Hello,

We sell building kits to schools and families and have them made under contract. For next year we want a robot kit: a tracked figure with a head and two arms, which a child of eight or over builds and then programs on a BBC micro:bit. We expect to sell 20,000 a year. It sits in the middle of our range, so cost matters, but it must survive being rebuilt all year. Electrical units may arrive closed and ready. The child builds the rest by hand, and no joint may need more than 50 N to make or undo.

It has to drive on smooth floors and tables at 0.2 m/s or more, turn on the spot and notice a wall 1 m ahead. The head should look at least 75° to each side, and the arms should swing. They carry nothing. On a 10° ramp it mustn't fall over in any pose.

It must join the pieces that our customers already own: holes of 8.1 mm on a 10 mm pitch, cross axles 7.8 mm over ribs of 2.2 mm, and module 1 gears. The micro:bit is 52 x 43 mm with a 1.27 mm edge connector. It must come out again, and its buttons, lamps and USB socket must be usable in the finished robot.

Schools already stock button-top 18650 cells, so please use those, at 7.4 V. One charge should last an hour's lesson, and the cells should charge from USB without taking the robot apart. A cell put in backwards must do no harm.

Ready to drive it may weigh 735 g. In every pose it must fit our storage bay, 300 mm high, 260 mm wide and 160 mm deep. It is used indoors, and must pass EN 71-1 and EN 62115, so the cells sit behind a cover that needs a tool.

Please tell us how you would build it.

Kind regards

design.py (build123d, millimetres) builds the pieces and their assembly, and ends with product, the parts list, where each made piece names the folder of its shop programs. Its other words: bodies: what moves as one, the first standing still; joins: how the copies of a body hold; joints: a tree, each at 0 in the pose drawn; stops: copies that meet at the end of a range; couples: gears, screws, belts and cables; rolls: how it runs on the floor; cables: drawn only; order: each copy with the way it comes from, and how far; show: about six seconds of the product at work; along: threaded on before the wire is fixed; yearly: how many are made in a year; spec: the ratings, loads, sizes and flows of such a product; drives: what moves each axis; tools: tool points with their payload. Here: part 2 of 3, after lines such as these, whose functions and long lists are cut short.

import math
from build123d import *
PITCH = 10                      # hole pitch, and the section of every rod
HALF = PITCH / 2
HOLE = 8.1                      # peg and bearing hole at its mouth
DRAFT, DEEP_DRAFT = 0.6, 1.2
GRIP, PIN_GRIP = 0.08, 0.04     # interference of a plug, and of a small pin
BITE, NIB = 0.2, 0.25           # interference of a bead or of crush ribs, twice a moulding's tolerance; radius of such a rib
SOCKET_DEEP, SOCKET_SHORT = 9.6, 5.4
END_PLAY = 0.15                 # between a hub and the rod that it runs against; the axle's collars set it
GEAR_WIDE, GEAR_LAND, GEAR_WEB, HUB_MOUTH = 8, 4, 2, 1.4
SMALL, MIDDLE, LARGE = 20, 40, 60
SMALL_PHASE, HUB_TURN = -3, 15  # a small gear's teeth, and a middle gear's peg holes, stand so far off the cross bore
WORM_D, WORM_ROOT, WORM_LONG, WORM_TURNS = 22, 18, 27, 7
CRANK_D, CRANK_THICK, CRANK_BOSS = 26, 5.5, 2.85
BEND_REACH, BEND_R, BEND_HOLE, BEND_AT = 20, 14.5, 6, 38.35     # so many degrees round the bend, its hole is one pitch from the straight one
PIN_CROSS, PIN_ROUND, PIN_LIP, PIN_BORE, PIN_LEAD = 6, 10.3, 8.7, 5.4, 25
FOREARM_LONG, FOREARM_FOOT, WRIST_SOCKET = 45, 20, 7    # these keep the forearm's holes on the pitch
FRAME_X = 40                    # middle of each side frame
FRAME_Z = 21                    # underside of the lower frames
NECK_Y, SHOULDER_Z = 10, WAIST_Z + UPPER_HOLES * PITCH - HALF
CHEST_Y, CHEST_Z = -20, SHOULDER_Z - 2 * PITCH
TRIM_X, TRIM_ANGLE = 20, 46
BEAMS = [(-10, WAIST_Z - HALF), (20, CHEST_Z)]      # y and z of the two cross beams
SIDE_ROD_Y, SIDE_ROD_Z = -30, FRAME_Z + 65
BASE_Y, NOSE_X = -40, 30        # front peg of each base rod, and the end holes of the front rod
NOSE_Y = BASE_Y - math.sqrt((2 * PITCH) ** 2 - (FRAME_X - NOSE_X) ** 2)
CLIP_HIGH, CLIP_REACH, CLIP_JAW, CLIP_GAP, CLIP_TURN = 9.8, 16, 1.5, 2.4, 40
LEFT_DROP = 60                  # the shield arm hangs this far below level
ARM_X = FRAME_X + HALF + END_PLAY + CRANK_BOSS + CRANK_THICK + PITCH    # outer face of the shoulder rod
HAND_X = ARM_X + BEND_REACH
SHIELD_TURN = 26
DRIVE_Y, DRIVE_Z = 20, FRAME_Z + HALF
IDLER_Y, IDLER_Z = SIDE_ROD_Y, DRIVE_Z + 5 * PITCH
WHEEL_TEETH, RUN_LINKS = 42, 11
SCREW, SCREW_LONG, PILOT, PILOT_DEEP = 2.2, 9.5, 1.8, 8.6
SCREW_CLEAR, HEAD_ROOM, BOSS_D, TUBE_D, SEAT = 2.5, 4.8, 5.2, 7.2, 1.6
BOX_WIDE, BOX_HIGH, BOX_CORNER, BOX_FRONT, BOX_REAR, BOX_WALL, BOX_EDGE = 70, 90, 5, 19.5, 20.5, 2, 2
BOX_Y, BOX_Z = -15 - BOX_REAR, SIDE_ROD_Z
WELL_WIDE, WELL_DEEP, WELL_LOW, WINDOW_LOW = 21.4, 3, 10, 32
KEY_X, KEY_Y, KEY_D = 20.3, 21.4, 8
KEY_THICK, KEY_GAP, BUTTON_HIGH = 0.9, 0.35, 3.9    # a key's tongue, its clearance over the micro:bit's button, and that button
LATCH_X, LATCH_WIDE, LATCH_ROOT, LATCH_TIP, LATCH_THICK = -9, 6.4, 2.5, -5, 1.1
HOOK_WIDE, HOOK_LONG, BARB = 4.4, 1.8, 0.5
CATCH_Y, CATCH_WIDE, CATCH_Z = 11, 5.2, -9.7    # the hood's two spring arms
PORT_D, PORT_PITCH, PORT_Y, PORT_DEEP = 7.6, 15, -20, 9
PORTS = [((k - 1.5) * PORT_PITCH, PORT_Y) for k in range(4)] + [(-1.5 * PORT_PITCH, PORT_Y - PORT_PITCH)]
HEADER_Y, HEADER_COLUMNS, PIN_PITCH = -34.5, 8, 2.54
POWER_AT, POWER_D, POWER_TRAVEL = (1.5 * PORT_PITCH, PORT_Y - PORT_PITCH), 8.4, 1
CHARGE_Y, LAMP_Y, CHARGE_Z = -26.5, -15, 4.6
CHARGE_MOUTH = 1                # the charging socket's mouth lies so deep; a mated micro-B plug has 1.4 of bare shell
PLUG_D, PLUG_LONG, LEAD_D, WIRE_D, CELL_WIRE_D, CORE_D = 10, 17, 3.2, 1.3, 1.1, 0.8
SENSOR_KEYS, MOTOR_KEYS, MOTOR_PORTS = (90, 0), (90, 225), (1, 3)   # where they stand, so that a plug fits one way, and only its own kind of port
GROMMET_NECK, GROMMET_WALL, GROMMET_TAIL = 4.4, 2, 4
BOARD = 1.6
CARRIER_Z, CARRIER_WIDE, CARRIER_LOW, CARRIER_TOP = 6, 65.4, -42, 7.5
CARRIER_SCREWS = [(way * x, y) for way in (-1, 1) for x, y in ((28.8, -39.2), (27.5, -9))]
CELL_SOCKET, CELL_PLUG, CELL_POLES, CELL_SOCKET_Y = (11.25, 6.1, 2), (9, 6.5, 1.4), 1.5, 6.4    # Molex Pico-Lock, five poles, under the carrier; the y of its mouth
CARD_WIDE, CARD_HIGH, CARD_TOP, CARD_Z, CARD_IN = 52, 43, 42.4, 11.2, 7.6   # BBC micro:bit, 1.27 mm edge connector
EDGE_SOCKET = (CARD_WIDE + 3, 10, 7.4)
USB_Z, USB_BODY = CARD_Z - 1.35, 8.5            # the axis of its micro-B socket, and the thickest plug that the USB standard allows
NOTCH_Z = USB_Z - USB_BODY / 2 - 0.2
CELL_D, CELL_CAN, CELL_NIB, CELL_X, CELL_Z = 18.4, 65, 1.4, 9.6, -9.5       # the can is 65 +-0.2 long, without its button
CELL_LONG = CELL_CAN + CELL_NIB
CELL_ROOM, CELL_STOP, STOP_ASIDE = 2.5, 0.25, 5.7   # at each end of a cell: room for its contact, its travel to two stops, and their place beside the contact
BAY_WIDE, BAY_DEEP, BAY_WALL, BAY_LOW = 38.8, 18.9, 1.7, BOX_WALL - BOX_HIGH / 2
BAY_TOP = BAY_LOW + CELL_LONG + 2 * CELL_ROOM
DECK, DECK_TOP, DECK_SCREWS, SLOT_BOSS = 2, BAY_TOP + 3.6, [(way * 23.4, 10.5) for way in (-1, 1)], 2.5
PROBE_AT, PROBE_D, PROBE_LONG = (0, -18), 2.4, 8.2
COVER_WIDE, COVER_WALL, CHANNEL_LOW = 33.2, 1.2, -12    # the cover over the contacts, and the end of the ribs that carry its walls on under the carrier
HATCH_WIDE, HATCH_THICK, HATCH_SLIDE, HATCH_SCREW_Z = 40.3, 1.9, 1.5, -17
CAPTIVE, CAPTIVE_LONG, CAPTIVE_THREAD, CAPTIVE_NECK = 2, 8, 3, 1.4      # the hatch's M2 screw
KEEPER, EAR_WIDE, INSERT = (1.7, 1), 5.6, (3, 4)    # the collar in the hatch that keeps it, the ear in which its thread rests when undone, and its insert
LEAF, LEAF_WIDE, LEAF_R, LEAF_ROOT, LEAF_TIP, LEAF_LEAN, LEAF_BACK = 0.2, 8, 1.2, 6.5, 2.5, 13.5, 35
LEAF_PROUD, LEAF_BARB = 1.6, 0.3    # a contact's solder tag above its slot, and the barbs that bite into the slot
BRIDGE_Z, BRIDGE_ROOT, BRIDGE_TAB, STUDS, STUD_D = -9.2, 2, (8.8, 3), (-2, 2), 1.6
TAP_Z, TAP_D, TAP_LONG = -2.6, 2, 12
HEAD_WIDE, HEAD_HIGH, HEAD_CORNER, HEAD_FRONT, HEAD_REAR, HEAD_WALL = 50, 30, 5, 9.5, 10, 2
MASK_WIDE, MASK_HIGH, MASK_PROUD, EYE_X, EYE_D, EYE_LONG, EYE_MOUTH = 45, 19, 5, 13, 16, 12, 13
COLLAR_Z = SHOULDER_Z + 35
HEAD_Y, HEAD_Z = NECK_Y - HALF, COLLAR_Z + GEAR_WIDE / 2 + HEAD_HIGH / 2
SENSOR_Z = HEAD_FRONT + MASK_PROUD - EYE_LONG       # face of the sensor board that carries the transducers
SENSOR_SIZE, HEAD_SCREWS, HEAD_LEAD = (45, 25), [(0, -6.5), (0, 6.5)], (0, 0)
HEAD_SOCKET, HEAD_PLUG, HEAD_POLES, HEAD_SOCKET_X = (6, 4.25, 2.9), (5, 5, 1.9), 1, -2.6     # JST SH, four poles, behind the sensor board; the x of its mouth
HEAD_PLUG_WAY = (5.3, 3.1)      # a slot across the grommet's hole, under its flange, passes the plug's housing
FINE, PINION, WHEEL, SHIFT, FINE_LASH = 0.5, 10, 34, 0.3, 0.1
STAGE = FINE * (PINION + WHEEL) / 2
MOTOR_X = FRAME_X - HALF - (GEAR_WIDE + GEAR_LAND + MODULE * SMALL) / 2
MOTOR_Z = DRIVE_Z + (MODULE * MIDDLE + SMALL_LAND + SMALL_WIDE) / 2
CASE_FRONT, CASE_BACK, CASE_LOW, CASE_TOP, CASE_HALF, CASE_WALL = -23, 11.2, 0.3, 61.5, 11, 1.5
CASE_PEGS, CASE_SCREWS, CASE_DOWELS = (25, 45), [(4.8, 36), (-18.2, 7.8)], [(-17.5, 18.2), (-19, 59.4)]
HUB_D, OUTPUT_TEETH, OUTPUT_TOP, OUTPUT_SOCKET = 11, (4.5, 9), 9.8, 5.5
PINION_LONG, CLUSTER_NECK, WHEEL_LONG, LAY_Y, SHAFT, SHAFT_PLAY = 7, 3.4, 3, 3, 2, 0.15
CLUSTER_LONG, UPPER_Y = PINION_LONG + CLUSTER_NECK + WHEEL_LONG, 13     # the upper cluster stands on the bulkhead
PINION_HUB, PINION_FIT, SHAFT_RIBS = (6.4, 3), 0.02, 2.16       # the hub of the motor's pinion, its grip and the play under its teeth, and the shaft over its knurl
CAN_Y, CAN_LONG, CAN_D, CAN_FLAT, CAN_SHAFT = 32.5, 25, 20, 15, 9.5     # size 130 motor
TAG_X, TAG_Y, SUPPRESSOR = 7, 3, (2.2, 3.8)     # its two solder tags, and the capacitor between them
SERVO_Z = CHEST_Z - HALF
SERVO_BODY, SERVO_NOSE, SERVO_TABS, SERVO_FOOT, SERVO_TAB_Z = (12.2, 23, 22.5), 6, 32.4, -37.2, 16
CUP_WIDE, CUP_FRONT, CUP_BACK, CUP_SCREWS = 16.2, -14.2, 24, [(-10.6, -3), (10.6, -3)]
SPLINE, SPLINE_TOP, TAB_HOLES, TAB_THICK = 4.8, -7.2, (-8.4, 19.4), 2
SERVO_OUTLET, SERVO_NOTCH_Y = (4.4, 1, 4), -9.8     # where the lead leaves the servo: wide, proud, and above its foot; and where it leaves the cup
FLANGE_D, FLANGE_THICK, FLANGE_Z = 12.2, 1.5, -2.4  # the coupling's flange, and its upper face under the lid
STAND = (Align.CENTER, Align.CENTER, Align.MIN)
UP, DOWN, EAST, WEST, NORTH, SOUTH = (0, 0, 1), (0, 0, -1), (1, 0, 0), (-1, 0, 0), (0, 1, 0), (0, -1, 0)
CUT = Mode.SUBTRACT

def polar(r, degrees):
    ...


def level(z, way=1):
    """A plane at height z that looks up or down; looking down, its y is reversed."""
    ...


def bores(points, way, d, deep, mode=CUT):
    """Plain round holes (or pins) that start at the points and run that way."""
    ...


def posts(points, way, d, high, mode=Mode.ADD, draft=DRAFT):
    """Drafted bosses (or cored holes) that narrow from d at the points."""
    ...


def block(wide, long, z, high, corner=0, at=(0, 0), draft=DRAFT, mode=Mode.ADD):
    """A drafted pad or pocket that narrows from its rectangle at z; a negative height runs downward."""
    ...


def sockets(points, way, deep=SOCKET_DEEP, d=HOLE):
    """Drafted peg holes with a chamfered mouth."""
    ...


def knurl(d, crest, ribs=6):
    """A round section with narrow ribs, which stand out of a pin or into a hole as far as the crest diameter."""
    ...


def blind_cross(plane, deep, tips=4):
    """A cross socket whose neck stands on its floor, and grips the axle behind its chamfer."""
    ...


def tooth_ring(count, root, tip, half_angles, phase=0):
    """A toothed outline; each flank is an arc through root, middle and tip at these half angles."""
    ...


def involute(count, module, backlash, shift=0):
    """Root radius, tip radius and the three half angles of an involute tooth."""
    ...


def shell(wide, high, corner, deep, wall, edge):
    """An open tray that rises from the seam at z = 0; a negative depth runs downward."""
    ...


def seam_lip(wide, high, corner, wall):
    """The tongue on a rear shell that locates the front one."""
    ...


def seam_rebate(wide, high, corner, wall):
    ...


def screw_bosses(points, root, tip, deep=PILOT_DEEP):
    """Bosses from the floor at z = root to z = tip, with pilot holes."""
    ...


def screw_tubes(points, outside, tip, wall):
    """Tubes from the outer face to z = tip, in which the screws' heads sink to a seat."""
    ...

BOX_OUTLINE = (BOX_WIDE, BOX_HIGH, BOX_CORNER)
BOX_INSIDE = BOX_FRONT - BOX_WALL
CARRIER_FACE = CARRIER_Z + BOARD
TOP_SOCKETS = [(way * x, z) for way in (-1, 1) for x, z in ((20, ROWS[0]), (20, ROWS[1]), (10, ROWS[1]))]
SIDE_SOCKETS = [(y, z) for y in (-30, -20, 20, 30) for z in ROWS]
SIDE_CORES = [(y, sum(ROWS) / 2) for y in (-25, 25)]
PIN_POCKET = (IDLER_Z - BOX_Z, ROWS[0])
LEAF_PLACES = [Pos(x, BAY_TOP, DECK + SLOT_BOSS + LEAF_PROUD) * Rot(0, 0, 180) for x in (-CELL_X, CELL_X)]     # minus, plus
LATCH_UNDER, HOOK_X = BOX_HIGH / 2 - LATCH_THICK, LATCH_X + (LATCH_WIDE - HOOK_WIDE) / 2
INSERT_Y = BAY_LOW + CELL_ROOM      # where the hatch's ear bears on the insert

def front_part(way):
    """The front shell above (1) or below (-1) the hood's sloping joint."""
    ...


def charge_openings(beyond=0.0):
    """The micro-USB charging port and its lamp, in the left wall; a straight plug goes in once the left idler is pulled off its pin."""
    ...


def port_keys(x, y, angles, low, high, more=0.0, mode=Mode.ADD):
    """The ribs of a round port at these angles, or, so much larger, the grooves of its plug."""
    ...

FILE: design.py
def make_box_front():
    """The lower front: five round ports, the window of the pin header and the power button."""
    with BuildPart() as part:
        add(front_part(-1))
        posts([(x, y, BOX_INSIDE) for x, y in PORTS], DOWN, PORT_D + 2.4, PORT_DEEP - BOX_WALL)
        posts([(*POWER_AT, BOX_INSIDE)], DOWN, POWER_D + 2.8, 1.5)
        block(4.4, 4.4, BOX_INSIDE, BOX_WALL - PORT_DEEP, at=(CARRIER_SCREWS[0][0] + 2, CARRIER_SCREWS[0][1] + 1.4))    # ties a boss to its port
        screw_bosses(CARRIER_SCREWS, BOX_INSIDE + 0.3, CARRIER_FACE)
        posts([(x, y, BOX_FRONT) for x, y in PORTS], DOWN, PORT_D, PORT_DEEP, CUT)
        posts([(*POWER_AT, BOX_FRONT)], DOWN, POWER_D + 0.5, BOX_WALL + 1.5, CUT)
        with Locations((*POWER_AT, BOX_FRONT - 0.4)):
            Cone(POWER_D / 2 + 0.2, POWER_D / 2 + 0.7, 0.4, align=STAND, mode=CUT)
        block(HEADER_COLUMNS * PIN_PITCH + 1, 3 * PIN_PITCH + 1, BOX_FRONT, -BOX_WALL, at=(0, HEADER_Y), mode=CUT)
        for k in range(HEADER_COLUMNS):     # a notch over each column, for the tab of a servo plug
            block(1.2, 2, BOX_FRONT, -BOX_WALL, at=((k - (HEADER_COLUMNS - 1) / 2) * PIN_PITCH, HEADER_Y + 1.5 * PIN_PITCH + 0.5), mode=CUT)
        block(2.2, 8.6, 0, CHARGE_Z, at=(BOX_WIDE / 2 - CHARGE_MOUTH - 1, CHARGE_Y), mode=CUT)    # passes the charging socket's mouth
        for k, (x, y) in enumerate(PORTS):      # the keys, and a pip that shows where the first one is
            port_keys(x, y, MOTOR_KEYS if k in MOTOR_PORTS else SENSOR_KEYS, BOX_FRONT - PORT_DEEP, PORT_DEEP - 3)
            block(1.6, 1.6, BOX_FRONT, -0.4, at=(x, y + PORT_D / 2 + 1.5), mode=CUT)
        add(charge_openings(), mode=CUT)
    return part.part


def well(more):
    """The sunk panel over the micro:bit's lamps, grown by so much."""
    with BuildPart() as pocket:
        for z, wide in ((BOX_FRONT, WELL_WIDE + 4.6 + 2 * more), (BOX_FRONT - WELL_DEEP - more, WELL_WIDE + more)):
            with BuildSketch(level(z)):
                with Locations((0, WELL_LOW + BOX_HIGH / 2)):
                    RectangleRounded(wide, BOX_HIGH + (wide - WELL_WIDE) * 0.8, 1)
        loft(ruled=True)
    return pocket.part


def hood_catch():
    """A spring arm inside the left wall; its barb snaps into a window of the rear shell, and its back slopes so that a pull lets go."""
    wall = BOX_WIDE / 2 - BOX_WALL
    with BuildPart() as arm:
        block(3.4, CATCH_WIDE, BOX_INSIDE + 0.3, -0.3 - BOX_INSIDE, at=(wall - 0.2, CATCH_Y))
        block(1.3, CATCH_WIDE - 0.5, 0, CATCH_Z - 2.3, at=(wall - 1, CATCH_Y))
        with BuildSketch(Plane.XZ.offset(-CATCH_Y)):
            Polygon((wall - 0.7, CATCH_Z + 0.4), (wall + BARB, CATCH_Z - 0.5), (wall + BARB, CATCH_Z - 0.8), (wall - 0.7, CATCH_Z - 2.3), align=None)
        extrude(amount=CATCH_WIDE / 2 - 0.5, both=True)
    return arm.part


def hood_latch():
    """The tongue in the top reaches over the seam, and hooks down into the rear shell; a fingernail lifts it."""
    top, low, back = BOX_HIGH / 2, LATCH_UNDER - 0.1 - BARB, LATCH_TIP + HOOK_LONG
    with BuildPart() as latch:
        with BuildSketch(Plane.YZ.offset(LATCH_X)):
            Polygon((top, 0), (top, LATCH_TIP), (LATCH_UNDER + 0.1, LATCH_TIP), (LATCH_UNDER, LATCH_ROOT + 0.5), (top - 0.5, LATCH_ROOT + 0.5), (top - 0.5, 0), align=None)
        extrude(amount=LATCH_WIDE / 2, both=True)
        with BuildSketch(Plane.YZ.offset(HOOK_X)):
            Polygon((top - 0.5, back), (top - 0.5, LATCH_TIP), (LATCH_UNDER + 0.1, LATCH_TIP), (low, back - 0.4), (low, back), align=None)
        extrude(amount=HOOK_WIDE / 2, both=True)
    return latch.part


def make_box_hood():
    """Snaps on from the front over the micro:bit, whose lamps shine through the thin floor of the well.
    Two tongues flex onto its buttons, and a notch takes the body of a plug in its USB socket."""
    keys, behind = [(way * KEY_X, KEY_Y) for way in (-1, 1)], BOX_FRONT - KEY_THICK
    with BuildPart() as outside:
        block(BOX_WIDE - 1, BOX_HIGH - 1, 0, BOX_FRONT - 1, BOX_CORNER)
    with BuildPart() as part:
        add(front_part(1))
        add(well(1.1) & outside.part)
        add(well(0), mode=CUT)
        block(WELL_WIDE - 0.2, 20, BOX_FRONT, NOTCH_Z - BOX_FRONT, at=(0, WINDOW_LOW + 10), mode=CUT)
        add([hood_catch(), hood_catch().mirror(Plane.YZ)])
        for way, (x, y) in zip((-1, 1), keys):      # the wall is thinned round each tongue, and flexes with it
            block(16, 16, BOX_INSIDE, BOX_WALL - KEY_THICK, 2, (x + way * 2.6, y), mode=CUT)
        with BuildSketch(level(BOX_INSIDE)):
            for way, (x, y) in zip((-1, 1), keys):
                with Locations((x + way * 5, y)):
                    SlotCenterToCenter(10, KEY_D + 2.2)
                    SlotCenterToCenter(10, KEY_D + 0.2, mode=CUT)
                with Locations((x + way * 15.3, y)):
                    Rectangle(20, 12, mode=CUT)
        extrude(amount=BOX_WALL, mode=CUT)
        with Locations(*[(x, y, BOX_FRONT) for x, y in keys]):
            Cone(KEY_D / 2, KEY_D / 2 - 0.4, 0.4, align=STAND)
        posts([(x, y, behind) for x, y in keys], DOWN, 2.5, behind - CARD_Z - BOARD - BUTTON_HIGH - KEY_GAP)
        for way in (-1, 1):     # slits beside the latch
            block(1, 2 * BOX_WALL + 2, 0, LATCH_ROOT, at=(LATCH_X + way * (LATCH_WIDE + 1) / 2, BOX_HIGH / 2), mode=CUT)
        block(LATCH_WIDE + 1, 4, 0, LATCH_ROOT, at=(LATCH_X, LATCH_UNDER + 0.1 - 2), mode=CUT)
        add(hood_latch())
        add(latch_groove(), mode=CUT)
    return part.part


def latch_groove():
    """The way by which the mould reaches the back of the latch's hook, through the notch."""
    with BuildPart() as groove:
        block(HOOK_WIDE + 0.3, 4, NOTCH_Z + 1, LATCH_TIP + HOOK_LONG - NOTCH_Z - 1, at=(HOOK_X, LATCH_UNDER + 0.2 - 2))
    return groove.part


def hood_openings(beyond=0.0):
    """In the rear shell: the windows for the hood's catches at both sides, and the bed and slot for its latch at the top."""
    bed, slot, ledge = LATCH_UNDER - 0.1, LATCH_UNDER - BARB - 0.5, LATCH_TIP + HOOK_LONG + 0.2
    with BuildPart() as side:
        with BuildSketch(Plane((BOX_WIDE / 2 + beyond, CATCH_Y, CATCH_Z - 1.5), NORTH, EAST)):
            Rectangle(CATCH_WIDE, 3)
        extrude(amount=-BOX_WALL - 0.4 - beyond)
    with BuildPart() as top:
        with BuildSketch(Plane.YZ.offset(LATCH_X)):
            Polygon((BOX_HIGH / 2 + beyond, 2), (BOX_HIGH / 2 + beyond, LATCH_TIP - 0.6), (slot, LATCH_TIP - 0.6), (slot, ledge),
                    (bed, ledge), (bed, 0), (slot, 0), (slot, 2), align=None)
        extrude(amount=LATCH_WIDE / 2 + 0.4, both=True)
    return side.part.mirror(Plane.YZ), side.part, top.part


def hatch_notch(beyond=0.0):
    """The seat of the hatch, and the gap in the rear wall in which its ear slides."""
    with BuildPart() as notch:
        with Locations((0, BAY_LOW, -BOX_REAR - 1)):
            Box(HATCH_WIDE + 0.3, BOX_WALL + 1 + beyond, BOX_REAR + 3, align=(Align.CENTER, Align.MAX, Align.MIN))
        with Locations((0, INSERT_Y, -BOX_REAR - 1)):
            Box(EAR_WIDE + 0.5, CELL_ROOM + 1, BOX_REAR + HATCH_SCREW_Z + EAR_WIDE / 2 + 1.3, align=(Align.CENTER, Align.MAX, Align.MIN))
    return notch.part


def stop_high(plus):
    """How far a stop stands into the bay. At the plus end only a cell's button passes between the stops:
    they stand higher than the free contact, so a cell that is put in the wrong way round doesn't touch it."""
    return CELL_ROOM - CELL_STOP + CELL_NIB * plus


def make_box_rear():
    """Carries the peg sockets and the bay of the cells, which is open below."""
    floor, wall_x, bay_long = BOX_WALL - BOX_REAR, BOX_WIDE / 2, BAY_TOP - BAY_LOW
    with BuildPart() as outside:
        block(BOX_WIDE - 1, BOX_HIGH - 1, 0, -BOX_REAR + 1, BOX_CORNER)
    with BuildPart() as fittings:
        for way in (-1, 1):
            block(PITCH + 0.6, 12, floor, -floor, at=(way * 20, BOX_HIGH / 2 - HALF))
            block(PITCH + 1, 12, floor, PITCH - 1.5, at=(way * 10.2, BOX_HIGH / 2 - HALF))
            block(12, 2 * PITCH + 0.6, floor, -floor, at=(way * (wall_x - HALF), 25))
            block(12, 3 * PITCH, floor, -floor, at=(way * (wall_x - HALF), -29.7))
            block(5, 12, floor, -floor, at=(way * (wall_x - 1), PIN_POCKET[0]))
            block(3.4, 6, floor, -floor, at=(way * 31, CARRIER_SCREWS[1][1]))
        block(2 * LATCH_WIDE + 1, 2 * BOX_WALL + 2, floor, -floor, at=(LATCH_X, BOX_HIGH / 2 - 0.5))
        for at in DECK_SCREWS:
            block(BOSS_D, BOSS_D - 0.4, floor, -floor, at=at)
        block(BAY_WIDE + 2 * BAY_WALL + 0.4, bay_long + 2 * BAY_WALL + 0.8, floor, -floor, 1, (0, (BAY_LOW + BAY_TOP) / 2))
        add(outside.part, mode=Mode.INTERSECT)
    with BuildPart() as part:
        shell(*BOX_OUTLINE, -BOX_REAR, BOX_WALL, 1)
        seam_lip(*BOX_OUTLINE, BOX_WALL)
        add(fittings.part)
        screw_tubes(CARRIER_SCREWS, -BOX_REAR, CARRIER_Z, BOX_WALL)
        posts([(x, y, 0) for x, y in DECK_SCREWS], DOWN, PILOT, PILOT_DEEP + 2, CUT)
        block(BAY_WIDE, bay_long + 4.4, 0, -BAY_DEEP, at=(0, (BAY_LOW + BAY_TOP) / 2 - 2), mode=CUT)
        for way in (-1, 1):     # two stops over each cell, and the sign of the pole that lies at the hatch
            for aside in (-STOP_ASIDE, STOP_ASIDE):
                block(1.6, stop_high(way > 0) + 1, -BAY_DEEP, BAY_DEEP - 4, at=(way * CELL_X + aside, BAY_TOP + 0.5 - stop_high(way > 0) / 2))
            for bar in ((6, 1.2), (1.2, 6))[:1 + (way < 0)]:
                block(*bar, -BAY_DEEP, -0.3, at=(way * CELL_X, BAY_LOW + 6), mode=CUT)
        add(cusp_boss(INSERT_Y, INSERT[1] + 3, -BAY_DEEP, HATCH_SCREW_Z, EAR_WIDE))
        bores([(0, INSERT_Y, HATCH_SCREW_Z)], NORTH, INSERT[0] - PIN_GRIP, INSERT[1] + 1.2)
        add([hatch_notch(), *hood_openings()], mode=CUT)
        for way in (-1, 1):
            block(3, CATCH_WIDE + 2.4, 2, -2, at=(way * (wall_x - BOX_WALL), CATCH_Y), mode=CUT)     # the catch's root passes even when the hood is pushed on askew
            sockets([(way * wall_x, y, z) for y, z in SIDE_SOCKETS], (-way, 0, 0))
            posts([(way * wall_x, y, z) for y, z in SIDE_CORES], (-way, 0, 0), 3.6, SOCKET_DEEP, CUT)
            posts([(way * wall_x, *PIN_POCKET)], (-way, 0, 0), PIN_LIP + 0.7, 1.8, CUT)
        sockets([(x, BOX_HIGH / 2, z) for x, z in TOP_SOCKETS], SOUTH)
    return part.part


def cusp_boss(y, long, root, axis, d):
    """A boss that lies along the cells in the cusp between them, on the wall at z = root."""
    with BuildPart() as boss:
        with BuildSketch(Plane.XZ.offset(-y)):
            with Locations((0, axis)):
                Circle(d / 2)
            with Locations((0, (root + axis) / 2)):
                Rectangle(d, abs(axis - root))
        extrude(amount=-long)
    return boss.part


def leaf_slot():
    """Grips a contact between staggered lands, so that the steel which cores it stays stout."""
    wing = 2.5
    with BuildSketch() as slot:
        with Locations(*[(way * (LEAF_WIDE - wing) / 2, LEAF - 0.53) for way in (-1, 1)]):
            Rectangle(wing, 1)
        with Locations((0, 0.53)):
            Rectangle(LEAF_WIDE - 2 * wing + 0.9, 1)
    return slot.sketch


def make_cell_deck():
    """Shuts the bay off from the boards. It carries the upper contacts, the tap pin and the thermistor,
    backs the micro:bit under its buttons, and is held down by two screws and the carrier board."""
    low, top, wide = BAY_LOW + CELL_ROOM, DECK_TOP, BAY_WIDE + 2 * BAY_WALL
    with BuildPart() as part:
        with BuildSketch():
            with Locations((0, (low + top) / 2)):
                RectangleRounded(wide, top - low, 1)
            with Locations((0, DECK_SCREWS[1][1])):
                SlotCenterToCenter(2 * DECK_SCREWS[1][0], 6)
            with Locations(*DECK_SCREWS, PROBE_AT, (0, BAY_LOW + TAP_LONG + 3)):
                Circle(SCREW_CLEAR / 2, mode=CUT)
        extrude(amount=DECK)
        for place in LEAF_PLACES:
            block(LEAF_WIDE + 3, 4, DECK, SLOT_BOSS, at=(place.position.X, BAY_TOP))
            extrude(place * Pos(0, 0, -LEAF_PROUD) * leaf_slot(), -DECK - SLOT_BOSS, mode=CUT)
        for way in (-1, 1):
            block(COVER_WALL, CARRIER_TOP - CHANNEL_LOW, DECK, CARRIER_Z - 0.1 - DECK, at=(way * (COVER_WIDE - COVER_WALL) / 2, (CARRIER_TOP + CHANNEL_LOW) / 2))
            block(1.4, 8, DECK, CARD_Z - 0.2 - DECK, at=(way * (KEY_X - 0.5), KEY_Y))
        posts([(x, low + 2, DECK) for x in (-15, 15)], UP, 2.6, CARRIER_Z - 0.1 - DECK)
        add(cusp_boss(low, 5, 0, TAP_Z, 2 * TAP_D))
        posts([(0, low, TAP_Z)], NORTH, TAP_D + 0.05, 5, CUT)
    return part.part


def make_contact_cover():
    """Lies over both contacts and their wires under the deck's two screws, so that nothing ahead of the fuse can be touched
    when hood and micro:bit are off. A rib stands between the poles, and the wires leave under the carrier board."""
    low, high = CARRIER_TOP + 0.2, CARRIER_FACE - DECK
    long, middle = DECK_TOP - low, (DECK_TOP + low) / 2
    with BuildPart() as part:
        block(COVER_WIDE, long, DECK, high, at=(0, middle))
        fillet(part.edges().group_by(Axis.Z)[-1].sort_by(Axis.Y)[1:], 0.6)
        with BuildSketch(level(DECK)):
            with Locations((0, DECK_SCREWS[1][1])):
                SlotCenterToCenter(2 * DECK_SCREWS[1][0], 5.4)
            with Locations(*DECK_SCREWS):
                Circle(SCREW_CLEAR / 2, mode=CUT)
        extrude(amount=COVER_WALL)
        block(COVER_WIDE - 2 * COVER_WALL, long, DECK, high - COVER_WALL, at=(0, middle - COVER_WALL), mode=CUT)
        block(COVER_WALL, 6, CARRIER_FACE - COVER_WALL, COVER_WALL + 0.1 - high, at=(0, DECK_TOP - 3.5))
    return part.part


def hatch_blank(stud_high):
    """z = 0 is the inner face, and y runs rearward from the seam."""
    with BuildPart() as part:
        block(HATCH_WIDE, BOX_REAR - 0.1, 0, -HATCH_THICK, at=(0, BOX_REAR / 2 + 0.05))
        for way in (-1, 1):
            block(12, 2 * HATCH_SLIDE - 0.2, 0.4, -1.4, at=(way * 11, 0))
            for aside in (-STOP_ASIDE, STOP_ASIDE):
                block(6, 1.4, 0, stop_high(way < 0), at=(way * CELL_X, aside - BRIDGE_Z))
        with BuildSketch():
            with Locations((0, -HATCH_SCREW_Z)):
                Circle(EAR_WIDE / 2)
                Rectangle(EAR_WIDE, BOX_REAR + HATCH_SCREW_Z - 0.1, align=(Align.CENTER, Align.MIN))
        extrude(amount=CELL_ROOM)
        bores([(0, -HATCH_SCREW_Z, 0)], DOWN, KEEPER[0], HATCH_THICK)
        posts([(0, -HATCH_SCREW_Z, CELL_ROOM)], DOWN, CAPTIVE + 0.5, CELL_ROOM + HATCH_THICK - KEEPER[1], CUT)
        bores([(0, -BRIDGE_Z - at, 0) for at in STUDS], UP, STUD_D, stud_high, Mode.ADD)
    return part.part


STUD_HEAD = (3, 0.7)


def make_cell_hatch():
    """Slides forward until its tongues lie in the front shell's rebate, and is screwed shut, as a toy's cell bay must be.
    The screw is driven through the keeper once, and stays in the hatch from then on. Two studs are heat-staked over the bridge."""
    with BuildPart() as part:
        add(hatch_blank(LEAF))
        bores([(0, -BRIDGE_Z - at, LEAF) for at in STUDS], UP, *STUD_HEAD, Mode.ADD)
    return part.part


def make_hatch_screw():
    """Captive pan head screw, M2: its neck slides in the keeper, which its thread can't pass."""
    neck, tip = CAPTIVE_NECK / 2, CAPTIVE_THREAD - CAPTIVE_LONG
    with BuildPart() as part:
        with BuildSketch(Plane.XZ):
            Polygon((0, -CAPTIVE_LONG), (neck, -CAPTIVE_LONG), (CAPTIVE / 2, 0.3 - CAPTIVE_LONG), (CAPTIVE / 2, tip), (neck, tip), (neck, 0),
                    (2, 0), (2, 1), (1.3, 1.6), (0, 1.6), align=None)
        revolve(axis=Axis.Z)
        with Locations((0, 0, 1.6)):
            Box(2.1, 0.5, 1.8, mode=CUT)
            Box(0.5, 2.1, 1.8, mode=CUT)
    return part.part


def make_hatch_insert():
    with BuildPart() as part:
        bores([(0, 0, 0)], DOWN, *INSERT, Mode.ADD)
        bores([(0, 0, 0)], DOWN, CAPTIVE, INSERT[1])
    return part.part


def leaf_run():
    """The sloping length of a leaf that brings its crest onto the end of the cell."""
    lean = math.radians(LEAF_LEAN)
    return (CELL_ROOM - LEAF - 2 * (LEAF_R + LEAF / 2) * (1 - math.cos(lean))) / math.sin(lean)


def leaf(root):
    """A spring leaf that runs along -z, leans toward the cell (+y) and turns back.
    It stands 0.9 further out when free: 2.8 N at rest, and 1.7 N with the shortest cell thrown against the far stops."""
    r = LEAF_R + LEAF / 2
    edges = [Edge.make_line((0, LEAF / 2, 0), (0, LEAF / 2, -root))]
    for angle, long in ((LEAF_LEAN, leaf_run()), (-LEAF_BACK, LEAF_TIP)):
        start, way = edges[-1] @ 1, edges[-1] % 1
        chord = way.rotate(Axis.X, angle / 2) * 2 * r * math.sin(math.radians(abs(angle) / 2))
        bend = Edge.make_tangent_arc(start, way, start + chord)
        edges += [bend, Edge.make_line(bend @ 1, bend @ 1 + (bend % 1) * long)]
    with BuildPart() as part:
        with BuildSketch():
            with Locations((0, LEAF / 2)):
                Rectangle(LEAF_WIDE, LEAF)
        sweep(path=Wire(edges))
    return part.part


def leaf_barb(way):
    """The corners of a barb on one edge of a contact: along the strip, and across it."""
    return [(LEAF_PROUD, way * LEAF_WIDE / 2), (LEAF_PROUD + 1, way * (LEAF_WIDE / 2 + LEAF_BARB)), (LEAF_PROUD + 1.2, way * LEAF_WIDE / 2)]


def make_cell_contact():
    with BuildPart() as part:
        add(leaf(LEAF_ROOT))
        for way in (-1, 1):
            with BuildSketch(Plane.XZ):
                Polygon(*[(across, -along) for along, across in leaf_barb(way)][::-way], align=None)
            extrude(amount=LEAF, dir=NORTH)
    return part.part


def make_cell_bridge():
    """Two leaves in one strip put the cells in series; the tap pin bears on its tab."""
    with BuildPart() as part:
        add([leaf(BRIDGE_ROOT), leaf(BRIDGE_ROOT).mirror(Plane.XY)])
        Box(BRIDGE_TAB[0], LEAF, BRIDGE_TAB[1], align=(Align.MIN, Align.MIN, Align.CENTER))
        bores([(at, 0, 0) for at in STUDS], NORTH, STUD_D + 0.15, LEAF)
    return part.part


def make_tap_pin():
    """Spring-loaded, drawn at its working height; z = 0 is its tip."""
    collar = CELL_ROOM - LEAF
    with BuildPart() as part:
        Cylinder(0.55, TAP_LONG, align=STAND)
        fillet(part.edges().group_by(Axis.Z)[0], 0.4)
        bores([(0, 0, collar)], DOWN, TAP_D + 0.8, 0.5, Mode.ADD)
        bores([(0, 0, collar)], UP, TAP_D - 0.1, 7.5, Mode.ADD)
        extrude(level(collar) * knurl(TAP_D - 0.1, TAP_D + BITE, 8), 2)
    return part.part


def make_thermistor():
    """Its bead lies in the cusp between the cells, against both."""
    with BuildPart() as part:
        bores([(0, 0, 0)], DOWN, PROBE_D, PROBE_LONG, Mode.ADD)
        fillet(part.edges().group_by(Axis.Z)[0], 1)
    return part.part


def make_cell():
    with BuildPart() as part:
        Cylinder(CELL_D / 2, CELL_CAN, align=STAND)
        chamfer(part.edges().filter_by(GeomType.CIRCLE), 0.45)
        Cylinder(3.3, CELL_LONG, align=STAND)
    return part.part


def make_carrier_board():
    with BuildPart() as part:
        with BuildSketch():
            with Locations((0, (CARRIER_LOW + CARRIER_TOP) / 2)):
                RectangleRounded(CARRIER_WIDE, CARRIER_TOP - CARRIER_LOW, 2)
            with Locations(*CARRIER_SCREWS):
                Circle(SCREW_CLEAR / 2, mode=CUT)
        extrude(amount=BOARD)
    return part.part


CARD_LOW = CARD_TOP - CARD_HIGH


def make_edge_socket():
    """Right-angle socket for the micro:bit's 1.27 mm edge connector."""
    with BuildPart() as part:
        with Locations((0, CARD_LOW + CARD_IN - EDGE_SOCKET[1] / 2, CARRIER_FACE)):
            Box(*EDGE_SOCKET, align=STAND)
        with Locations((0, CARD_LOW + CARD_IN, CARD_Z + 0.02)):
            Box(CARD_WIDE - 0.04, 2 * CARD_IN, BOARD - 0.04, align=STAND, mode=CUT)
    return part.part


def make_micro_bit():
    with BuildPart() as part:
        with BuildSketch(level(CARD_Z)):
            with Locations((0, CARD_TOP - CARD_HIGH / 2)):
                RectangleRounded(CARD_WIDE, CARD_HIGH, 3)
            with Locations(*[(x, CARD_LOW + 7) for x in (-21.3, -11.4, 0, 11.4, 21.3)]):
                Circle(2, mode=CUT)
        extrude(amount=BOARD)
        with Locations(*[(way * KEY_X, KEY_Y, CARD_Z + BOARD) for way in (-1, 1)]):
            Box(6, 6, 3, align=STAND)
            Cylinder(1.7, BUTTON_HIGH, align=STAND)
        with Locations((0, KEY_Y, CARD_Z + BOARD)):
            with GridLocations(4, 4, 5, 5):
                Box(0.8, 1.6, 0.6, align=STAND)
        for x, y, wide, long, high in ((12, 28, 7, 7, 1), (-13, 24, 5, 5, 1), (0, 21, 11, 11, 3), (-9, 38, 5, 5, 3), (-19, 37, 8, 8, 5)):
            with Locations((x, y, CARD_Z - high)):
                Box(wide, long, high, align=STAND)
    return part.part


def make_micro_bit_usb():
    with BuildPart() as part:
        with BuildSketch(Plane((0, CARD_TOP + 0.4, USB_Z), EAST, SOUTH)):
            RectangleRounded(7.8, 2.7, 0.8)
        extrude(amount=5.6)
        with BuildSketch(Plane((0, CARD_TOP + 0.4, USB_Z), EAST, SOUTH)):
            RectangleRounded(7, 1.9, 0.5)
        extrude(amount=4, mode=CUT)
    return part.part


SWITCH_HIGH, PLUNGER = 5, 3


def make_switch_body():
    with BuildPart() as part:
        Box(5.8, 5.8, SWITCH_HIGH, align=STAND)
        bores([(0, 0, SWITCH_HIGH)], DOWN, PLUNGER + 0.1, SWITCH_HIGH - 1)
    return part.part


def make_switch_plunger():
    with BuildPart() as part:
        bores([(0, 0, 1 + POWER_TRAVEL)], UP, PLUNGER, BOX_INSIDE - CARRIER_FACE - 1 - POWER_TRAVEL, Mode.ADD)
    return part.part


def make_power_button():
    """Its flange stays behind the front; ribs in its bore grip the switch's plunger."""
    high = BOX_WALL + 1.5
    with BuildPart() as part:
        posts([(0, 0, 0)], UP, POWER_D, high)
        fillet(part.edges().group_by(Axis.Z)[-1], 0.4)
        bores([(0, 0, 0)], DOWN, POWER_D + 1.2, 1, Mode.ADD)
        with BuildSketch(level(-1)):
            Circle(POWER_D / 2 - 1)
            Circle(PLUNGER / 2 + 1, mode=CUT)
        extrude(amount=2.5, mode=CUT)
        extrude(level(-1) * knurl(PLUNGER + 0.1, PLUNGER - BITE), 2.5, mode=CUT)
    return part.part


def round_plug(keys):
    """Four poles, moulded on its lead; z = 0 is the face of the box."""
    with BuildPart() as part:
        Cone(PLUG_D / 2, PLUG_D / 2 - 0.4, PLUG_LONG, align=STAND)
        fillet(part.edges().group_by(Axis.Z)[-1], 1)
        posts([(0, 0, 0)], DOWN, PORT_D + GRIP, PORT_DEEP - 0.5)
        port_keys(0, 0, keys, -PORT_DEEP, PORT_DEEP - 1, 0.4, CUT)
        bores([(0, 0, PLUG_LONG)], DOWN, LEAD_D + 1, 3)
        with Locations((0, 0, 0.5 - PORT_DEEP)):
            with GridLocations(PIN_PITCH, PIN_PITCH, 2, 2):
                Box(0.7, 0.7, 7.5, align=STAND, mode=CUT)
    return part.part


def make_round_plug():
    return round_plug(MOTOR_KEYS)


def make_sensor_plug():
    return round_plug(SENSOR_KEYS)


PLUG_OUT = 2                    # a wire plug stands so far out of its socket


def wire_plug(socket, plug):
    """It enters toward -y; y = 0 is the socket's mouth, and z = 0 the board."""
    with BuildPart() as part:
        with Locations((0, PLUG_OUT - plug[1] / 2, socket[2] / 2)):
            Box(*plug)
    return part.part


def wire_socket(socket, plug):
    with BuildPart() as part:
        Box(*socket, align=(Align.CENTER, Align.MAX, Align.MIN))
        add(wire_plug(socket, (plug[0] - PIN_GRIP, *plug[1:])), mode=CUT)
    return part.part


def make_cell_socket():
    return wire_socket(CELL_SOCKET, CELL_PLUG)


def make_cell_plug():
    return wire_plug(CELL_SOCKET, CELL_PLUG)


def make_head_socket():
    return wire_socket(HEAD_SOCKET, HEAD_PLUG)


def make_head_plug():
    return wire_plug(HEAD_SOCKET, HEAD_PLUG)


def make_servo_plug():
    """Three poles at 2.54 mm; z = 0 is the base of the header."""
    with BuildPart() as part:
        Box(PIN_PITCH, 3 * PIN_PITCH + 0.2, 14, align=STAND)
        with GridLocations(PIN_PITCH, PIN_PITCH, 1, 3):
            Box(0.6, 0.6, 7.5, align=STAND, mode=CUT)
        bores([(0, k * PIN_PITCH, 14) for k in (-1, 0, 1)], DOWN, 1.7, 3)
    return part.part


# ======================================================================== head

HEAD_OUTLINE = (HEAD_WIDE, HEAD_HIGH, HEAD_CORNER)
HEAD_SOCKETS = [(x, -HALF) for x in (-PITCH, PITCH)]


def make_head_front():
    face = HEAD_FRONT + MASK_PROUD
    with BuildPart() as part:
        shell(*HEAD_OUTLINE, HEAD_FRONT, HEAD_WALL, 1.5)
        seam_rebate(*HEAD_OUTLINE, HEAD_WALL)
        with BuildSketch(level(HEAD_FRONT)):
            SlotOverall(MASK_WIDE + 0.4, MASK_HIGH + 0.4)
        extrude(amount=MASK_PROUD, taper=2)
        fillet(part.edges().group_by(Axis.Z)[-1], 0.8)
        with BuildSketch(level(HEAD_FRONT - HEAD_WALL)):
            SlotOverall(2 * EYE_X + 8, MASK_HIGH - 3.4)
        extrude(amount=MASK_PROUD, taper=DRAFT, mode=CUT)
        screw_bosses(HEAD_SCREWS, face - 1, SENSOR_Z)
        posts([(x, 0, HEAD_FRONT - HEAD_WALL) for x in (-EYE_X, EYE_X)], UP, EYE_D + 0.35, MASK_PROUD + HEAD_WALL, CUT)
    return part.part

def make_head_rear():
    """Two peg sockets above and two below."""
    floor = HEAD_WALL - HEAD_REAR
    with BuildPart() as part:
        shell(*HEAD_OUTLINE, -HEAD_REAR, HEAD_WALL, 0.5)
        seam_lip(*HEAD_OUTLINE, HEAD_WALL)
        for way in (-1, 1):
            for x, z in HEAD_SOCKETS:
                block(PITCH + 0.6, 6, floor, -floor, at=(x, way * (HEAD_HIGH / 2 - 3.8)))
            sockets([(x, way * HEAD_HIGH / 2, z) for x, z in HEAD_SOCKETS], (0, -way, 0), SOCKET_SHORT)
        screw_tubes(HEAD_SCREWS, -HEAD_REAR, SENSOR_Z - BOARD, HEAD_WALL)
        bores([(*HEAD_LEAD, -HEAD_REAR)], UP, GROMMET_NECK + 0.1, HEAD_WALL)
        block(*HEAD_PLUG_WAY, -HEAD_REAR, HEAD_WALL, at=HEAD_LEAD, draft=0, mode=CUT)
    return part.part


def make_sensor_board():
    with BuildPart() as part:
        with BuildSketch():
            RectangleRounded(*SENSOR_SIZE, 3)
            with Locations(*HEAD_SCREWS):
                Circle(SCREW_CLEAR / 2, mode=CUT)
        extrude(amount=BOARD)
    return part.part


def make_transducer():
    """16 mm, 40 kHz, with its grille."""
    mouth, bar, rings = EYE_MOUTH, 0.6, (4.2, 1.8)
    with BuildPart() as part:
        Cylinder(EYE_D / 2, EYE_LONG, align=STAND)
        chamfer(part.edges().group_by(Axis.Z)[-1], 0.3)
        bores([(0, 0, EYE_LONG)], DOWN, mouth, 4)
        with BuildSketch(level(EYE_LONG - 0.8)):
            Circle(rings[0])
            Circle(rings[0] - bar, mode=CUT)
            with PolarLocations(mouth / 4 + 0.3, 6, 90):
                Rectangle(mouth / 2, bar)
            Circle(rings[1])
            Circle(rings[1] - bar, mode=CUT)
        extrude(amount=0.8)
    return part.part


def make_transducer_cone():
    with BuildPart() as part:
        with BuildSketch(Plane.XZ):
            Polygon((0, 0), (EYE_MOUTH / 2 - 0.05, 0), (EYE_MOUTH / 2 - 0.05, 2.8), (1, 1.6), (0, 2.4), align=None)
        revolve(axis=Axis.Z)
    return part.part


# ======================================================================== motor unit

CASE_WIDE, CASE_HIGH = CASE_BACK - CASE_FRONT, CASE_TOP - CASE_LOW
CASE_MIDDLE = ((CASE_FRONT + CASE_BACK) / 2, (CASE_LOW + CASE_TOP) / 2)
CASE_REACH = FRAME_X - HALF - MOTOR_X
LAY_PIN, LAY_PIN_Y, TOP_PIN, TOP_PIN_Y = 18, 1.4, 22, 7
LEAD_X = 5


def case_half(way):
    """Ribs with half seats for the output hub, two pins and the motor, all in the seam. Each pin lies in two ribs:
    the upper one in a bulkhead right over the output gear, whose second bearing it is, and again over its cluster."""
    inside, front, back = way * (CASE_HALF - CASE_WALL), CASE_FRONT + 1, CASE_BACK - 1
    lay_top, upper_top = LAY_Y + CLUSTER_LONG, UPPER_Y + CLUSTER_LONG
    ribs = ((front, back, CASE_LOW + 1, LAY_Y - END_PLAY), (-7, back, OUTPUT_TOP + END_PLAY, UPPER_Y - END_PLAY), (front, -4.5, lay_top + END_PLAY, lay_top + 3.5),
            (-2.2, 2.2, upper_top + END_PLAY, CAN_Y - 1), (front, back, CAN_Y - 1.7, CAN_Y),
            (front, -5.5, CAN_Y + CAN_LONG, CASE_TOP - 1), (1, back, CASE_TOP - GROMMET_WALL + 0.1, CASE_TOP - 1))
    seats = ((0, 0, HUB_D + 0.25, LAY_Y),                                                                   # output hub
             (-STAGE, LAY_PIN_Y - 0.05, SHAFT, LAY_PIN + 0.1),                                              # lower pin
             (0, TOP_PIN_Y, SHAFT, TOP_PIN + 0.05),                                                         # upper pin
             (-STAGE, CAN_Y - 2, 6, 3), (-STAGE, CAN_Y + CAN_LONG - 1, 10, 3.2),                            # the motor's two bosses
             (LEAD_X, CASE_TOP - 2.5, GROMMET_NECK, 3))                                                     # grommet
    with BuildPart() as part:
        with BuildSketch(Plane((*CASE_MIDDLE, 0), EAST, (0, 0, way))):
            RectangleRounded(CASE_WIDE, CASE_HIGH, 2)
        extrude(amount=CASE_HALF, taper=DRAFT)
        fillet(part.edges().group_by(Axis.Z)[-(way > 0)], 1)
        block(CASE_WIDE - 2 * CASE_WALL, CASE_HIGH - 2 * CASE_WALL, 0, inside, 0.6, CASE_MIDDLE, mode=CUT)
        for x0, x1, y0, y1 in ribs:
            block(x1 - x0, y1 - y0, inside, -inside, at=((x0 + x1) / 2, (y0 + y1) / 2))
        block(1.4, CAN_LONG, inside, -way * (abs(inside) - CAN_FLAT / 2), at=(-STAGE, CAN_Y + CAN_LONG / 2))
        posts([(0, y, way * CASE_HALF) for y in CASE_PEGS], (0, 0, way), PITCH + 0.6, CASE_REACH - CASE_HALF)
        posts([(0, y, inside) for y in CASE_PEGS], (0, 0, -way), PITCH - 0.6, 0.3)
        sockets([(0, y, way * CASE_REACH) for y in CASE_PEGS], (0, 0, -way), SOCKET_SHORT)
        if way > 0:
            screw_tubes(CASE_SCREWS, CASE_HALF, 0, CASE_WALL)
            bores([(x, y, 0) for x, y in CASE_DOWELS], UP, 1.7, 2.4)
        else:
            screw_bosses(CASE_SCREWS, inside, 0)
            bores([(x, y, 0) for x, y in CASE_DOWELS], UP, 1.6, 2, Mode.ADD)
        for x, y, d, long in seats:
            bores([(x, y, 0)], NORTH, d, long)
    return part.part


def make_motor_case():
    return case_half(-1)


def make_motor_cover():
    return case_half(1)


def fine_teeth(count, z, long):
    """Module 0.5, with the pinions shifted out and the wheels in."""
    root, tip, angles = involute(count, FINE, FINE_LASH, SHIFT if count == PINION else -SHIFT)
    extrude(Pos(0, 0, z) * tooth_ring(count, root, tip, angles), long, dir=UP)


def make_motor_pinion():
    """Only the thick hub grips the shaft and its knurl; the thin rim under the teeth isn't stretched."""
    teeth = WHEEL_LONG + 1
    with BuildPart() as part:
        fine_teeth(PINION, 0, teeth)
        bores([(0, 0, teeth)], UP, *PINION_HUB, Mode.ADD)
        bores([(0, 0, 0)], UP, SHAFT + PINION_FIT, teeth)
        bores([(0, 0, teeth)], UP, SHAFT - PINION_FIT, PINION_HUB[1])
    return part.part


def make_cluster_gear():
    with BuildPart() as part:
        fine_teeth(PINION, 0, PINION_LONG)
        posts([(0, 0, PINION_LONG + CLUSTER_NECK)], DOWN, 6.6, CLUSTER_NECK)
        fine_teeth(WHEEL, CLUSTER_LONG - WHEEL_LONG, WHEEL_LONG)
        with BuildSketch(level(CLUSTER_LONG - 1.4)):
            Circle(6.4)
            Circle(2.4, mode=CUT)
        extrude(amount=1.4, mode=CUT)
        bores([(0, 0, 0)], UP, SHAFT + SHAFT_PLAY, CLUSTER_LONG)
    return part.part


def make_output_gear():
    """Its hub runs in the case and takes a cross axle; its top runs on the upper pin."""
    low, high = OUTPUT_TEETH
    with BuildPart() as part:
        fine_teeth(WHEEL, low, high - low)
        bores([(0, 0, 0)], UP, HUB_D, LAY_Y, Mode.ADD)
        bores([(0, 0, LAY_Y)], UP, HUB_D + 2, low - LAY_Y, Mode.ADD)
        bores([(0, 0, high)], UP, 4.2, OUTPUT_TOP - high, Mode.ADD)
        with BuildSketch(level(high - 2.4)):
            Circle(6.3)
            Circle(2.1, mode=CUT)
        extrude(amount=2.4, mode=CUT)
        blind_cross(level(0), OUTPUT_SOCKET)
        bores([(0, 0, OUTPUT_TOP)], DOWN, SHAFT + SHAFT_PLAY, OUTPUT_TOP - TOP_PIN_Y + 0.05)
    return part.part


def dowel(long):
    with BuildPart() as part:
        Cylinder(SHAFT / 2, long, align=STAND)
        chamfer(part.edges().filter_by(GeomType.CIRCLE), 0.2)
    return part.part


def make_lay_pin():
    return dowel(LAY_PIN)


def make_top_pin():
    return dowel(TOP_PIN)


def make_motor_can():
    """Size 130; the shaft stands along +z from the face at z = 0. It comes with a capacitor across its tags, against the brushes' radio noise."""
    legs = -CAN_LONG - SUPPRESSOR[0] / 2 - 0.1
    with BuildPart() as part:
        with BuildSketch():
            Circle(CAN_D / 2)
            Rectangle(CAN_D, CAN_FLAT, mode=Mode.INTERSECT)
        extrude(amount=-CAN_LONG)
        bores([(0, 0, 0)], UP, 6, 1.6, Mode.ADD)
        bores([(0, 0, -CAN_LONG)], DOWN, 10, 2, Mode.ADD)
        with Locations(*[(TAG_X, y, -CAN_LONG - 0.8) for y in (-TAG_Y, TAG_Y)]):
            Box(0.4, 1.6, 1.6)
        bores([(TAG_X, -TAG_Y, legs)], NORTH, 0.3, 2 * TAG_Y, Mode.ADD)
        bores([(TAG_X, -SUPPRESSOR[1] / 2, legs)], NORTH, *SUPPRESSOR, Mode.ADD)
        bores([(0, 0, 1.6)], DOWN, SHAFT + 0.06, CAN_LONG + 2)
    return part.part


def make_motor_shaft():
    """Knurled where the pinion's hub sits."""
    with BuildPart() as part:
        bores([(0, 0, CAN_SHAFT)], DOWN, SHAFT, CAN_SHAFT + CAN_LONG + 0.3, Mode.ADD)
        extrude(level(CAN_SHAFT - WHEEL_LONG - 1, -1) * knurl(SHAFT, SHAFT_RIBS), PINION_HUB[1])
    return part.part


# ======================================================================== servo unit

SERVO_MIDDLE = SERVO_BODY[1] / 2 - SERVO_NOSE
CUP_LONG, CUP_MIDDLE = CUP_BACK - CUP_FRONT, (CUP_BACK + CUP_FRONT) / 2
SERVO_PEGS = [(x, y) for x in (-TRIM_X, TRIM_X) for y in (0, -2 * PITCH)]
TAB_Z = SERVO_FOOT + SERVO_TAB_Z    # underside of the servo's tabs


def make_servo_lid():
    """A hollow plate with four peg tubes; its tail covers the cup, and the coupling runs in its middle hole.
    A post with a spigot holds the servo's front tab down."""
    scoops = [(x, -2 * PITCH) for x in (-PITCH, PITCH)]
    with BuildPart() as part:
        block(5 * PITCH, 3 * PITCH, -PITCH, PITCH, 0.5, (0, -PITCH))
        block(CUP_WIDE, CUP_BACK, -PITCH, PITCH, 1, (0, CUP_BACK / 2))
        block(5 * PITCH - 3, 3 * PITCH - 3, -PITCH, PITCH - 2, at=(0, -PITCH), mode=CUT)
        block(CUP_WIDE - 3, CUP_BACK, -PITCH, PITCH - 2, at=(0, CUP_BACK / 2 - 1.5), mode=CUT)
        for x, y in SERVO_PEGS + scoops:
            block(PITCH + 0.3, PITCH + 0.3, -1, 1 - PITCH, at=(x - math.copysign(0.3, x), y - math.copysign(0.3, y + PITCH)))
        screw_bosses(CUP_SCREWS, -1, -PITCH, PILOT_DEEP - 0.4)
        sockets([(x, y, 0) for x, y in SERVO_PEGS], DOWN, PITCH)
        for x, y in scoops:
            block(HOLE - 0.4, 2 * HOLE, 0, -7, 3.7, (x, y - 4.3), mode=CUT)
        bores([(0, 0, 0)], DOWN, HUB_D + 0.25, 2)
        posts([(0, TAB_HOLES[0], -2)], DOWN, 3.6, -2 - TAB_Z - TAB_THICK)
        posts([(0, TAB_HOLES[0], TAB_Z + TAB_THICK)], DOWN, SCREW + 0.1, TAB_THICK - 0.3, draft=4)
    return part.part


def make_servo_cup():
    """The servo's rear tab is screwed on a pillar. Its front tab lies on two ribs, between which its lead rises to a notch in the rim."""
    floor = SERVO_FOOT - 0.2
    with BuildPart() as part:
        block(CUP_WIDE, CUP_LONG, -PITCH, floor - CASE_WALL + PITCH, 1, (0, CUP_MIDDLE))
        with BuildSketch(level(-PITCH - 2)):
            with Locations((0, CUP_SCREWS[0][1])):
                SlotCenterToCenter(2 * CUP_SCREWS[1][0], 6)
        extrude(amount=2)
        block(CUP_WIDE - 2 * CASE_WALL, CUP_LONG - 2 * CASE_WALL, -PITCH, floor + PITCH, at=(0, CUP_MIDDLE), mode=CUT)
        block(4.8, 5.9, floor, TAB_Z - floor, at=(0, TAB_HOLES[1] + 0.75))
        posts([(0, TAB_HOLES[1], TAB_Z)], DOWN, PILOT, SERVO_TAB_Z - 1, CUT)
        for way in (-1, 1):
            block(1.5, 6.8, floor, TAB_Z - floor, at=(way * 3.4, -SERVO_NOSE - 3.6))
        bores([(x, y, -PITCH) for x, y in CUP_SCREWS], DOWN, SCREW_CLEAR, 2)
        block(4, 3 * WIRE_D + 1, -PITCH, -WIRE_D, at=(-CUP_WIDE / 2, SERVO_NOTCH_Y), mode=CUT)
    return part.part


def make_servo_case():
    """9 g class micro servo; its lead leaves the end face under the shaft, just above the foot."""
    with BuildPart() as part:
        with Locations((0, SERVO_MIDDLE, SERVO_FOOT)):
            Box(*SERVO_BODY, align=STAND)
        with Locations((0, SERVO_MIDDLE, TAB_Z)):
            Box(SERVO_BODY[0], SERVO_TABS, TAB_THICK, align=STAND)
        with Locations((0, -SERVO_NOSE, SERVO_FOOT + SERVO_OUTLET[2])):
            Box(SERVO_OUTLET[0], 2 * SERVO_OUTLET[1], WIRE_D + 0.6)
        top = SERVO_FOOT + SERVO_BODY[2]
        bores([(0, 0, top)], UP, 11.6, 4.2, Mode.ADD)
        bores([(0, 6.2, top)], UP, 5.6, 4.2, Mode.ADD)
        bores([(0, y, TAB_Z) for y in TAB_HOLES], UP, SCREW_CLEAR - 0.1, TAB_THICK)
        bores([(0, 0, top + 4.2)], DOWN, SPLINE + 0.1, 5)
    return part.part


def spline(less=0.0):
    """The servo's 20-tooth output spline."""
    with BuildSketch() as section:
        Polygon(*[polar((SPLINE - less) / 2 - 0.3 * (k % 2), 9 * k) for k in range(40)], align=None)
    return section.sketch


def make_servo_shaft():
    with BuildPart() as part:
        extrude(level(SPLINE_TOP - 3.2) * spline(), 3.2)
        bores([(0, 0, SPLINE_TOP - 3.2)], DOWN, SPLINE, 5, Mode.ADD)
    return part.part


def make_servo_coupling():
    """Spline below, cross socket above. The lid keeps it on the spline by its flange when an axle is pulled out."""
    low = SPLINE_TOP - 2.9
    with BuildPart() as part:
        posts([(0, 0, FLANGE_Z)], UP, HUB_D, -END_PLAY - FLANGE_Z)
        posts([(0, 0, FLANGE_Z)], DOWN, HUB_D, FLANGE_Z - low)
        posts([(0, 0, FLANGE_Z)], DOWN, FLANGE_D, FLANGE_THICK)
        extrude(level(low) * spline(0.06), SPLINE_TOP - low, mode=CUT)
        blind_cross(level(-END_PLAY, -1), -END_PLAY - SPLINE_TOP - 1, tips=2)
    return part.part


# ======================================================================== where the pieces stand

SIDES = (-1, 1)                 # the robot's right, then its left
FACING = Rot(90, 0, 0)          # a piece's z looks forward, its y up
ACROSS = Location(Plane.YZ)     # a piece's z lies along +x, its y up
BOX = Pos(0, BOX_Y, BOX_Z) * FACING
HEAD = Pos(0, HEAD_Y, HEAD_Z) * FACING
SERVO = Pos(0, NECK_Y, SERVO_Z)
MOTORS = [Pos(s * MOTOR_X, DRIVE_Y, MOTOR_Z) * ACROSS for s in SIDES]
ARMS = [Pos(0, NECK_Y, SHOULDER_Z) * Rot(drop, 0, 0) for drop in (0, LEFT_DROP)]
FOREARM = ARMS[1] * Location(Plane((HAND_X, -BEND_REACH - HALF, 0), UP, EAST))
WRIST = FOREARM * Location(Plane((FOREARM_LONG, FOREARM_FOOT, 0), UP, EAST))
NECK_TURN = Rot(0, 0, HUB_TURN)
SHIELD = WRIST * Rot(0, 0, SHIELD_TURN) * Pos(2 * PITCH, 0, GEAR_WIDE / 2)
INNER_X, CRANK_X = FRAME_X - HALF, ARM_X - PITCH - CRANK_THICK
CANNONS, MUZZLE = (-2 * PITCH, 2 * PITCH), -BEND_REACH - 3 * PITCH - WORM_LONG
TRACK_ANGLE = math.degrees(math.atan2(IDLER_Z - DRIVE_Z, IDLER_Y - DRIVE_Y))
DRIVE_TURN, IDLER_TURN = TRACK_ANGLE, TRACK_ANGLE + 2 * 360 / WHEEL_TEETH


def spot(x, y, z, along, axis):
    """A place whose own x runs along, and whose own z is the axis."""
    return Location(Plane((x, y, z), along, axis))


def point(place, x=0.0, y=0.0, z=0.0):
    return [round(v, 2) for v in (place * Pos(x, y, z)).position]


def meshed(turn, teeth, toward, mate):
    """The angle of a gear that meshes with one at this angle, from which it lies toward so many degrees."""
    return toward + 180 + 180 / mate - (turn - toward) * teeth / mate


def train_angles(s):
    """Output, lower cluster, upper cluster and pinion of a motor unit, in step with the gear on the drive axle."""
    output = 90 - 90 * s - s * (DRIVE_TURN - 90) * MIDDLE / SMALL + 180 / SMALL - SMALL_PHASE
    lower = meshed(output, WHEEL, -90, PINION)
    upper = meshed(lower, WHEEL, 90, PINION)
    return output, lower, upper, meshed(upper, WHEEL, -90, PINION)


def in_motor(k, y, z):
    """Both copies of one shaft's piece: k counts from the output, y is rearward of it, z above the unit's foot."""
    return [Pos(s * MOTOR_X, DRIVE_Y + y, MOTOR_Z + z) * Rot(0, 0, train_angles(s)[k]) for s in SIDES]


def on_wheel(x, y, z, turn):
    """Both copies of a piece on a wheel's axis, with its own z outward."""
    return [spot(s * x, y, z, (0, *polar(1, turn)), (s, 0, 0)) for s in SIDES]


def link_place(s):
    ends = Vector(s * FRAME_X, BASE_Y, FRAME_Z + HALF), Vector(s * NOSE_X, NOSE_Y, FRAME_Z + HALF)
    return spot(*((ends[0] + ends[1]) / 2), ends[1] - ends[0], UP)


ON_END = Rot(0, -90, 0)         # the length of an axle or peg along the z of its place
both = lambda name, k=0: (f"{name}-{k + 1}", f"{name}-{k + 2}")

# Each peg: its place, and the two copies that it joins.
LONG_PEGS = [
    *[(Pos(s * FRAME_X, BASE_Y, FRAME_Z), f"Long rod-{k}", f"Short rod-{k}") for k, s in enumerate(SIDES, 1)],
    *[(Pos(s * INNER_X, SIDE_ROD_Y, BOX_Z + z) * ACROSS, f"Long rod-{k + 2}", "Box rear-1") for k, s in enumerate(SIDES, 1) for z in (-30, 30)],
    *[(Pos(s * INNER_X, SIDE_ROD_Y + PITCH, BOX_Z + z) * ACROSS, f"Lower frame-{k}", "Box rear-1") for k, s in enumerate(SIDES, 1) for z in (-20, 20)],
    *[(SERVO * Pos(x, y, 0), "Servo lid-1", "Chest beam-1" if y < 0 else "Neck frame-1") for x, y in SERVO_PEGS],
]
SHORT_PEGS = [
    *[(Pos(s * NOSE_X, NOSE_Y, FRAME_Z), f"Short rod-{k}", "Flat rod-1") for k, s in enumerate(SIDES, 1)],
    *[(Pos(s * INNER_X, CHEST_Y, CHEST_Z) * ACROSS, f"Upper frame-{k}", "Chest beam-1") for k, s in enumerate(SIDES, 1)],
    *[(Pos(s * INNER_X, *BEAMS[0]) * ACROSS, f"Lower frame-{k}", "Cross beam-1") for k, s in enumerate(SIDES, 1)],
    *[(Pos(s * INNER_X, DRIVE_Y, MOTOR_Z + z) * ACROSS, f"Lower frame-{k}", f"Motor cover-{k}" if s > 0 else f"Motor case-{k}")
      for k, s in enumerate(SIDES, 1) for z in CASE_PEGS],
    (Pos(0, CHEST_Y, CHEST_Z + HALF), "Chest beam-1", "Dual rod-1"),
    *[(Pos(x, NECK_Y, COLLAR_Z + GEAR_WIDE / 2), "Middle gear-3", "Head rear-1") for x, _ in HEAD_SOCKETS],
    *[(ARMS[1] * Pos(HAND_X, -BEND_REACH, z) * FACING, f"Bent rod-{k}", "Forearm-1") for k, z in enumerate((-PITCH, PITCH), 3)],
    *[(Pos(s * INNER_X, *BEAMS[1]) * ACROSS, f"Upper frame-{k}", "Rear beam-1") for k, s in enumerate(SIDES, 1)],
]
BLACK_PEGS = [(Pos(s * TRIM_X, CHEST_Y - HALF, CHEST_Z) * FACING, "Chest beam-1", f"Short rod-{k}") for k, s in enumerate(SIDES, 3)]
GREY_PEGS = [(ARMS[0] * Pos(-HAND_X, -BEND_REACH, z) * FACING, f"Bent rod-{k}", "Hand rod-1") for k, z in enumerate((-PITCH, PITCH), 1)]
PEGS = {"Long peg": LONG_PEGS, "Short peg": SHORT_PEGS, "Black peg": BLACK_PEGS, "Grey peg": GREY_PEGS}

LOWER_CLIPS = [Pos(s * NOSE_X, NOSE_Y, FRAME_Z + PITCH) * Rot(0, 0, s * CLIP_TURN - 90) for s in SIDES]
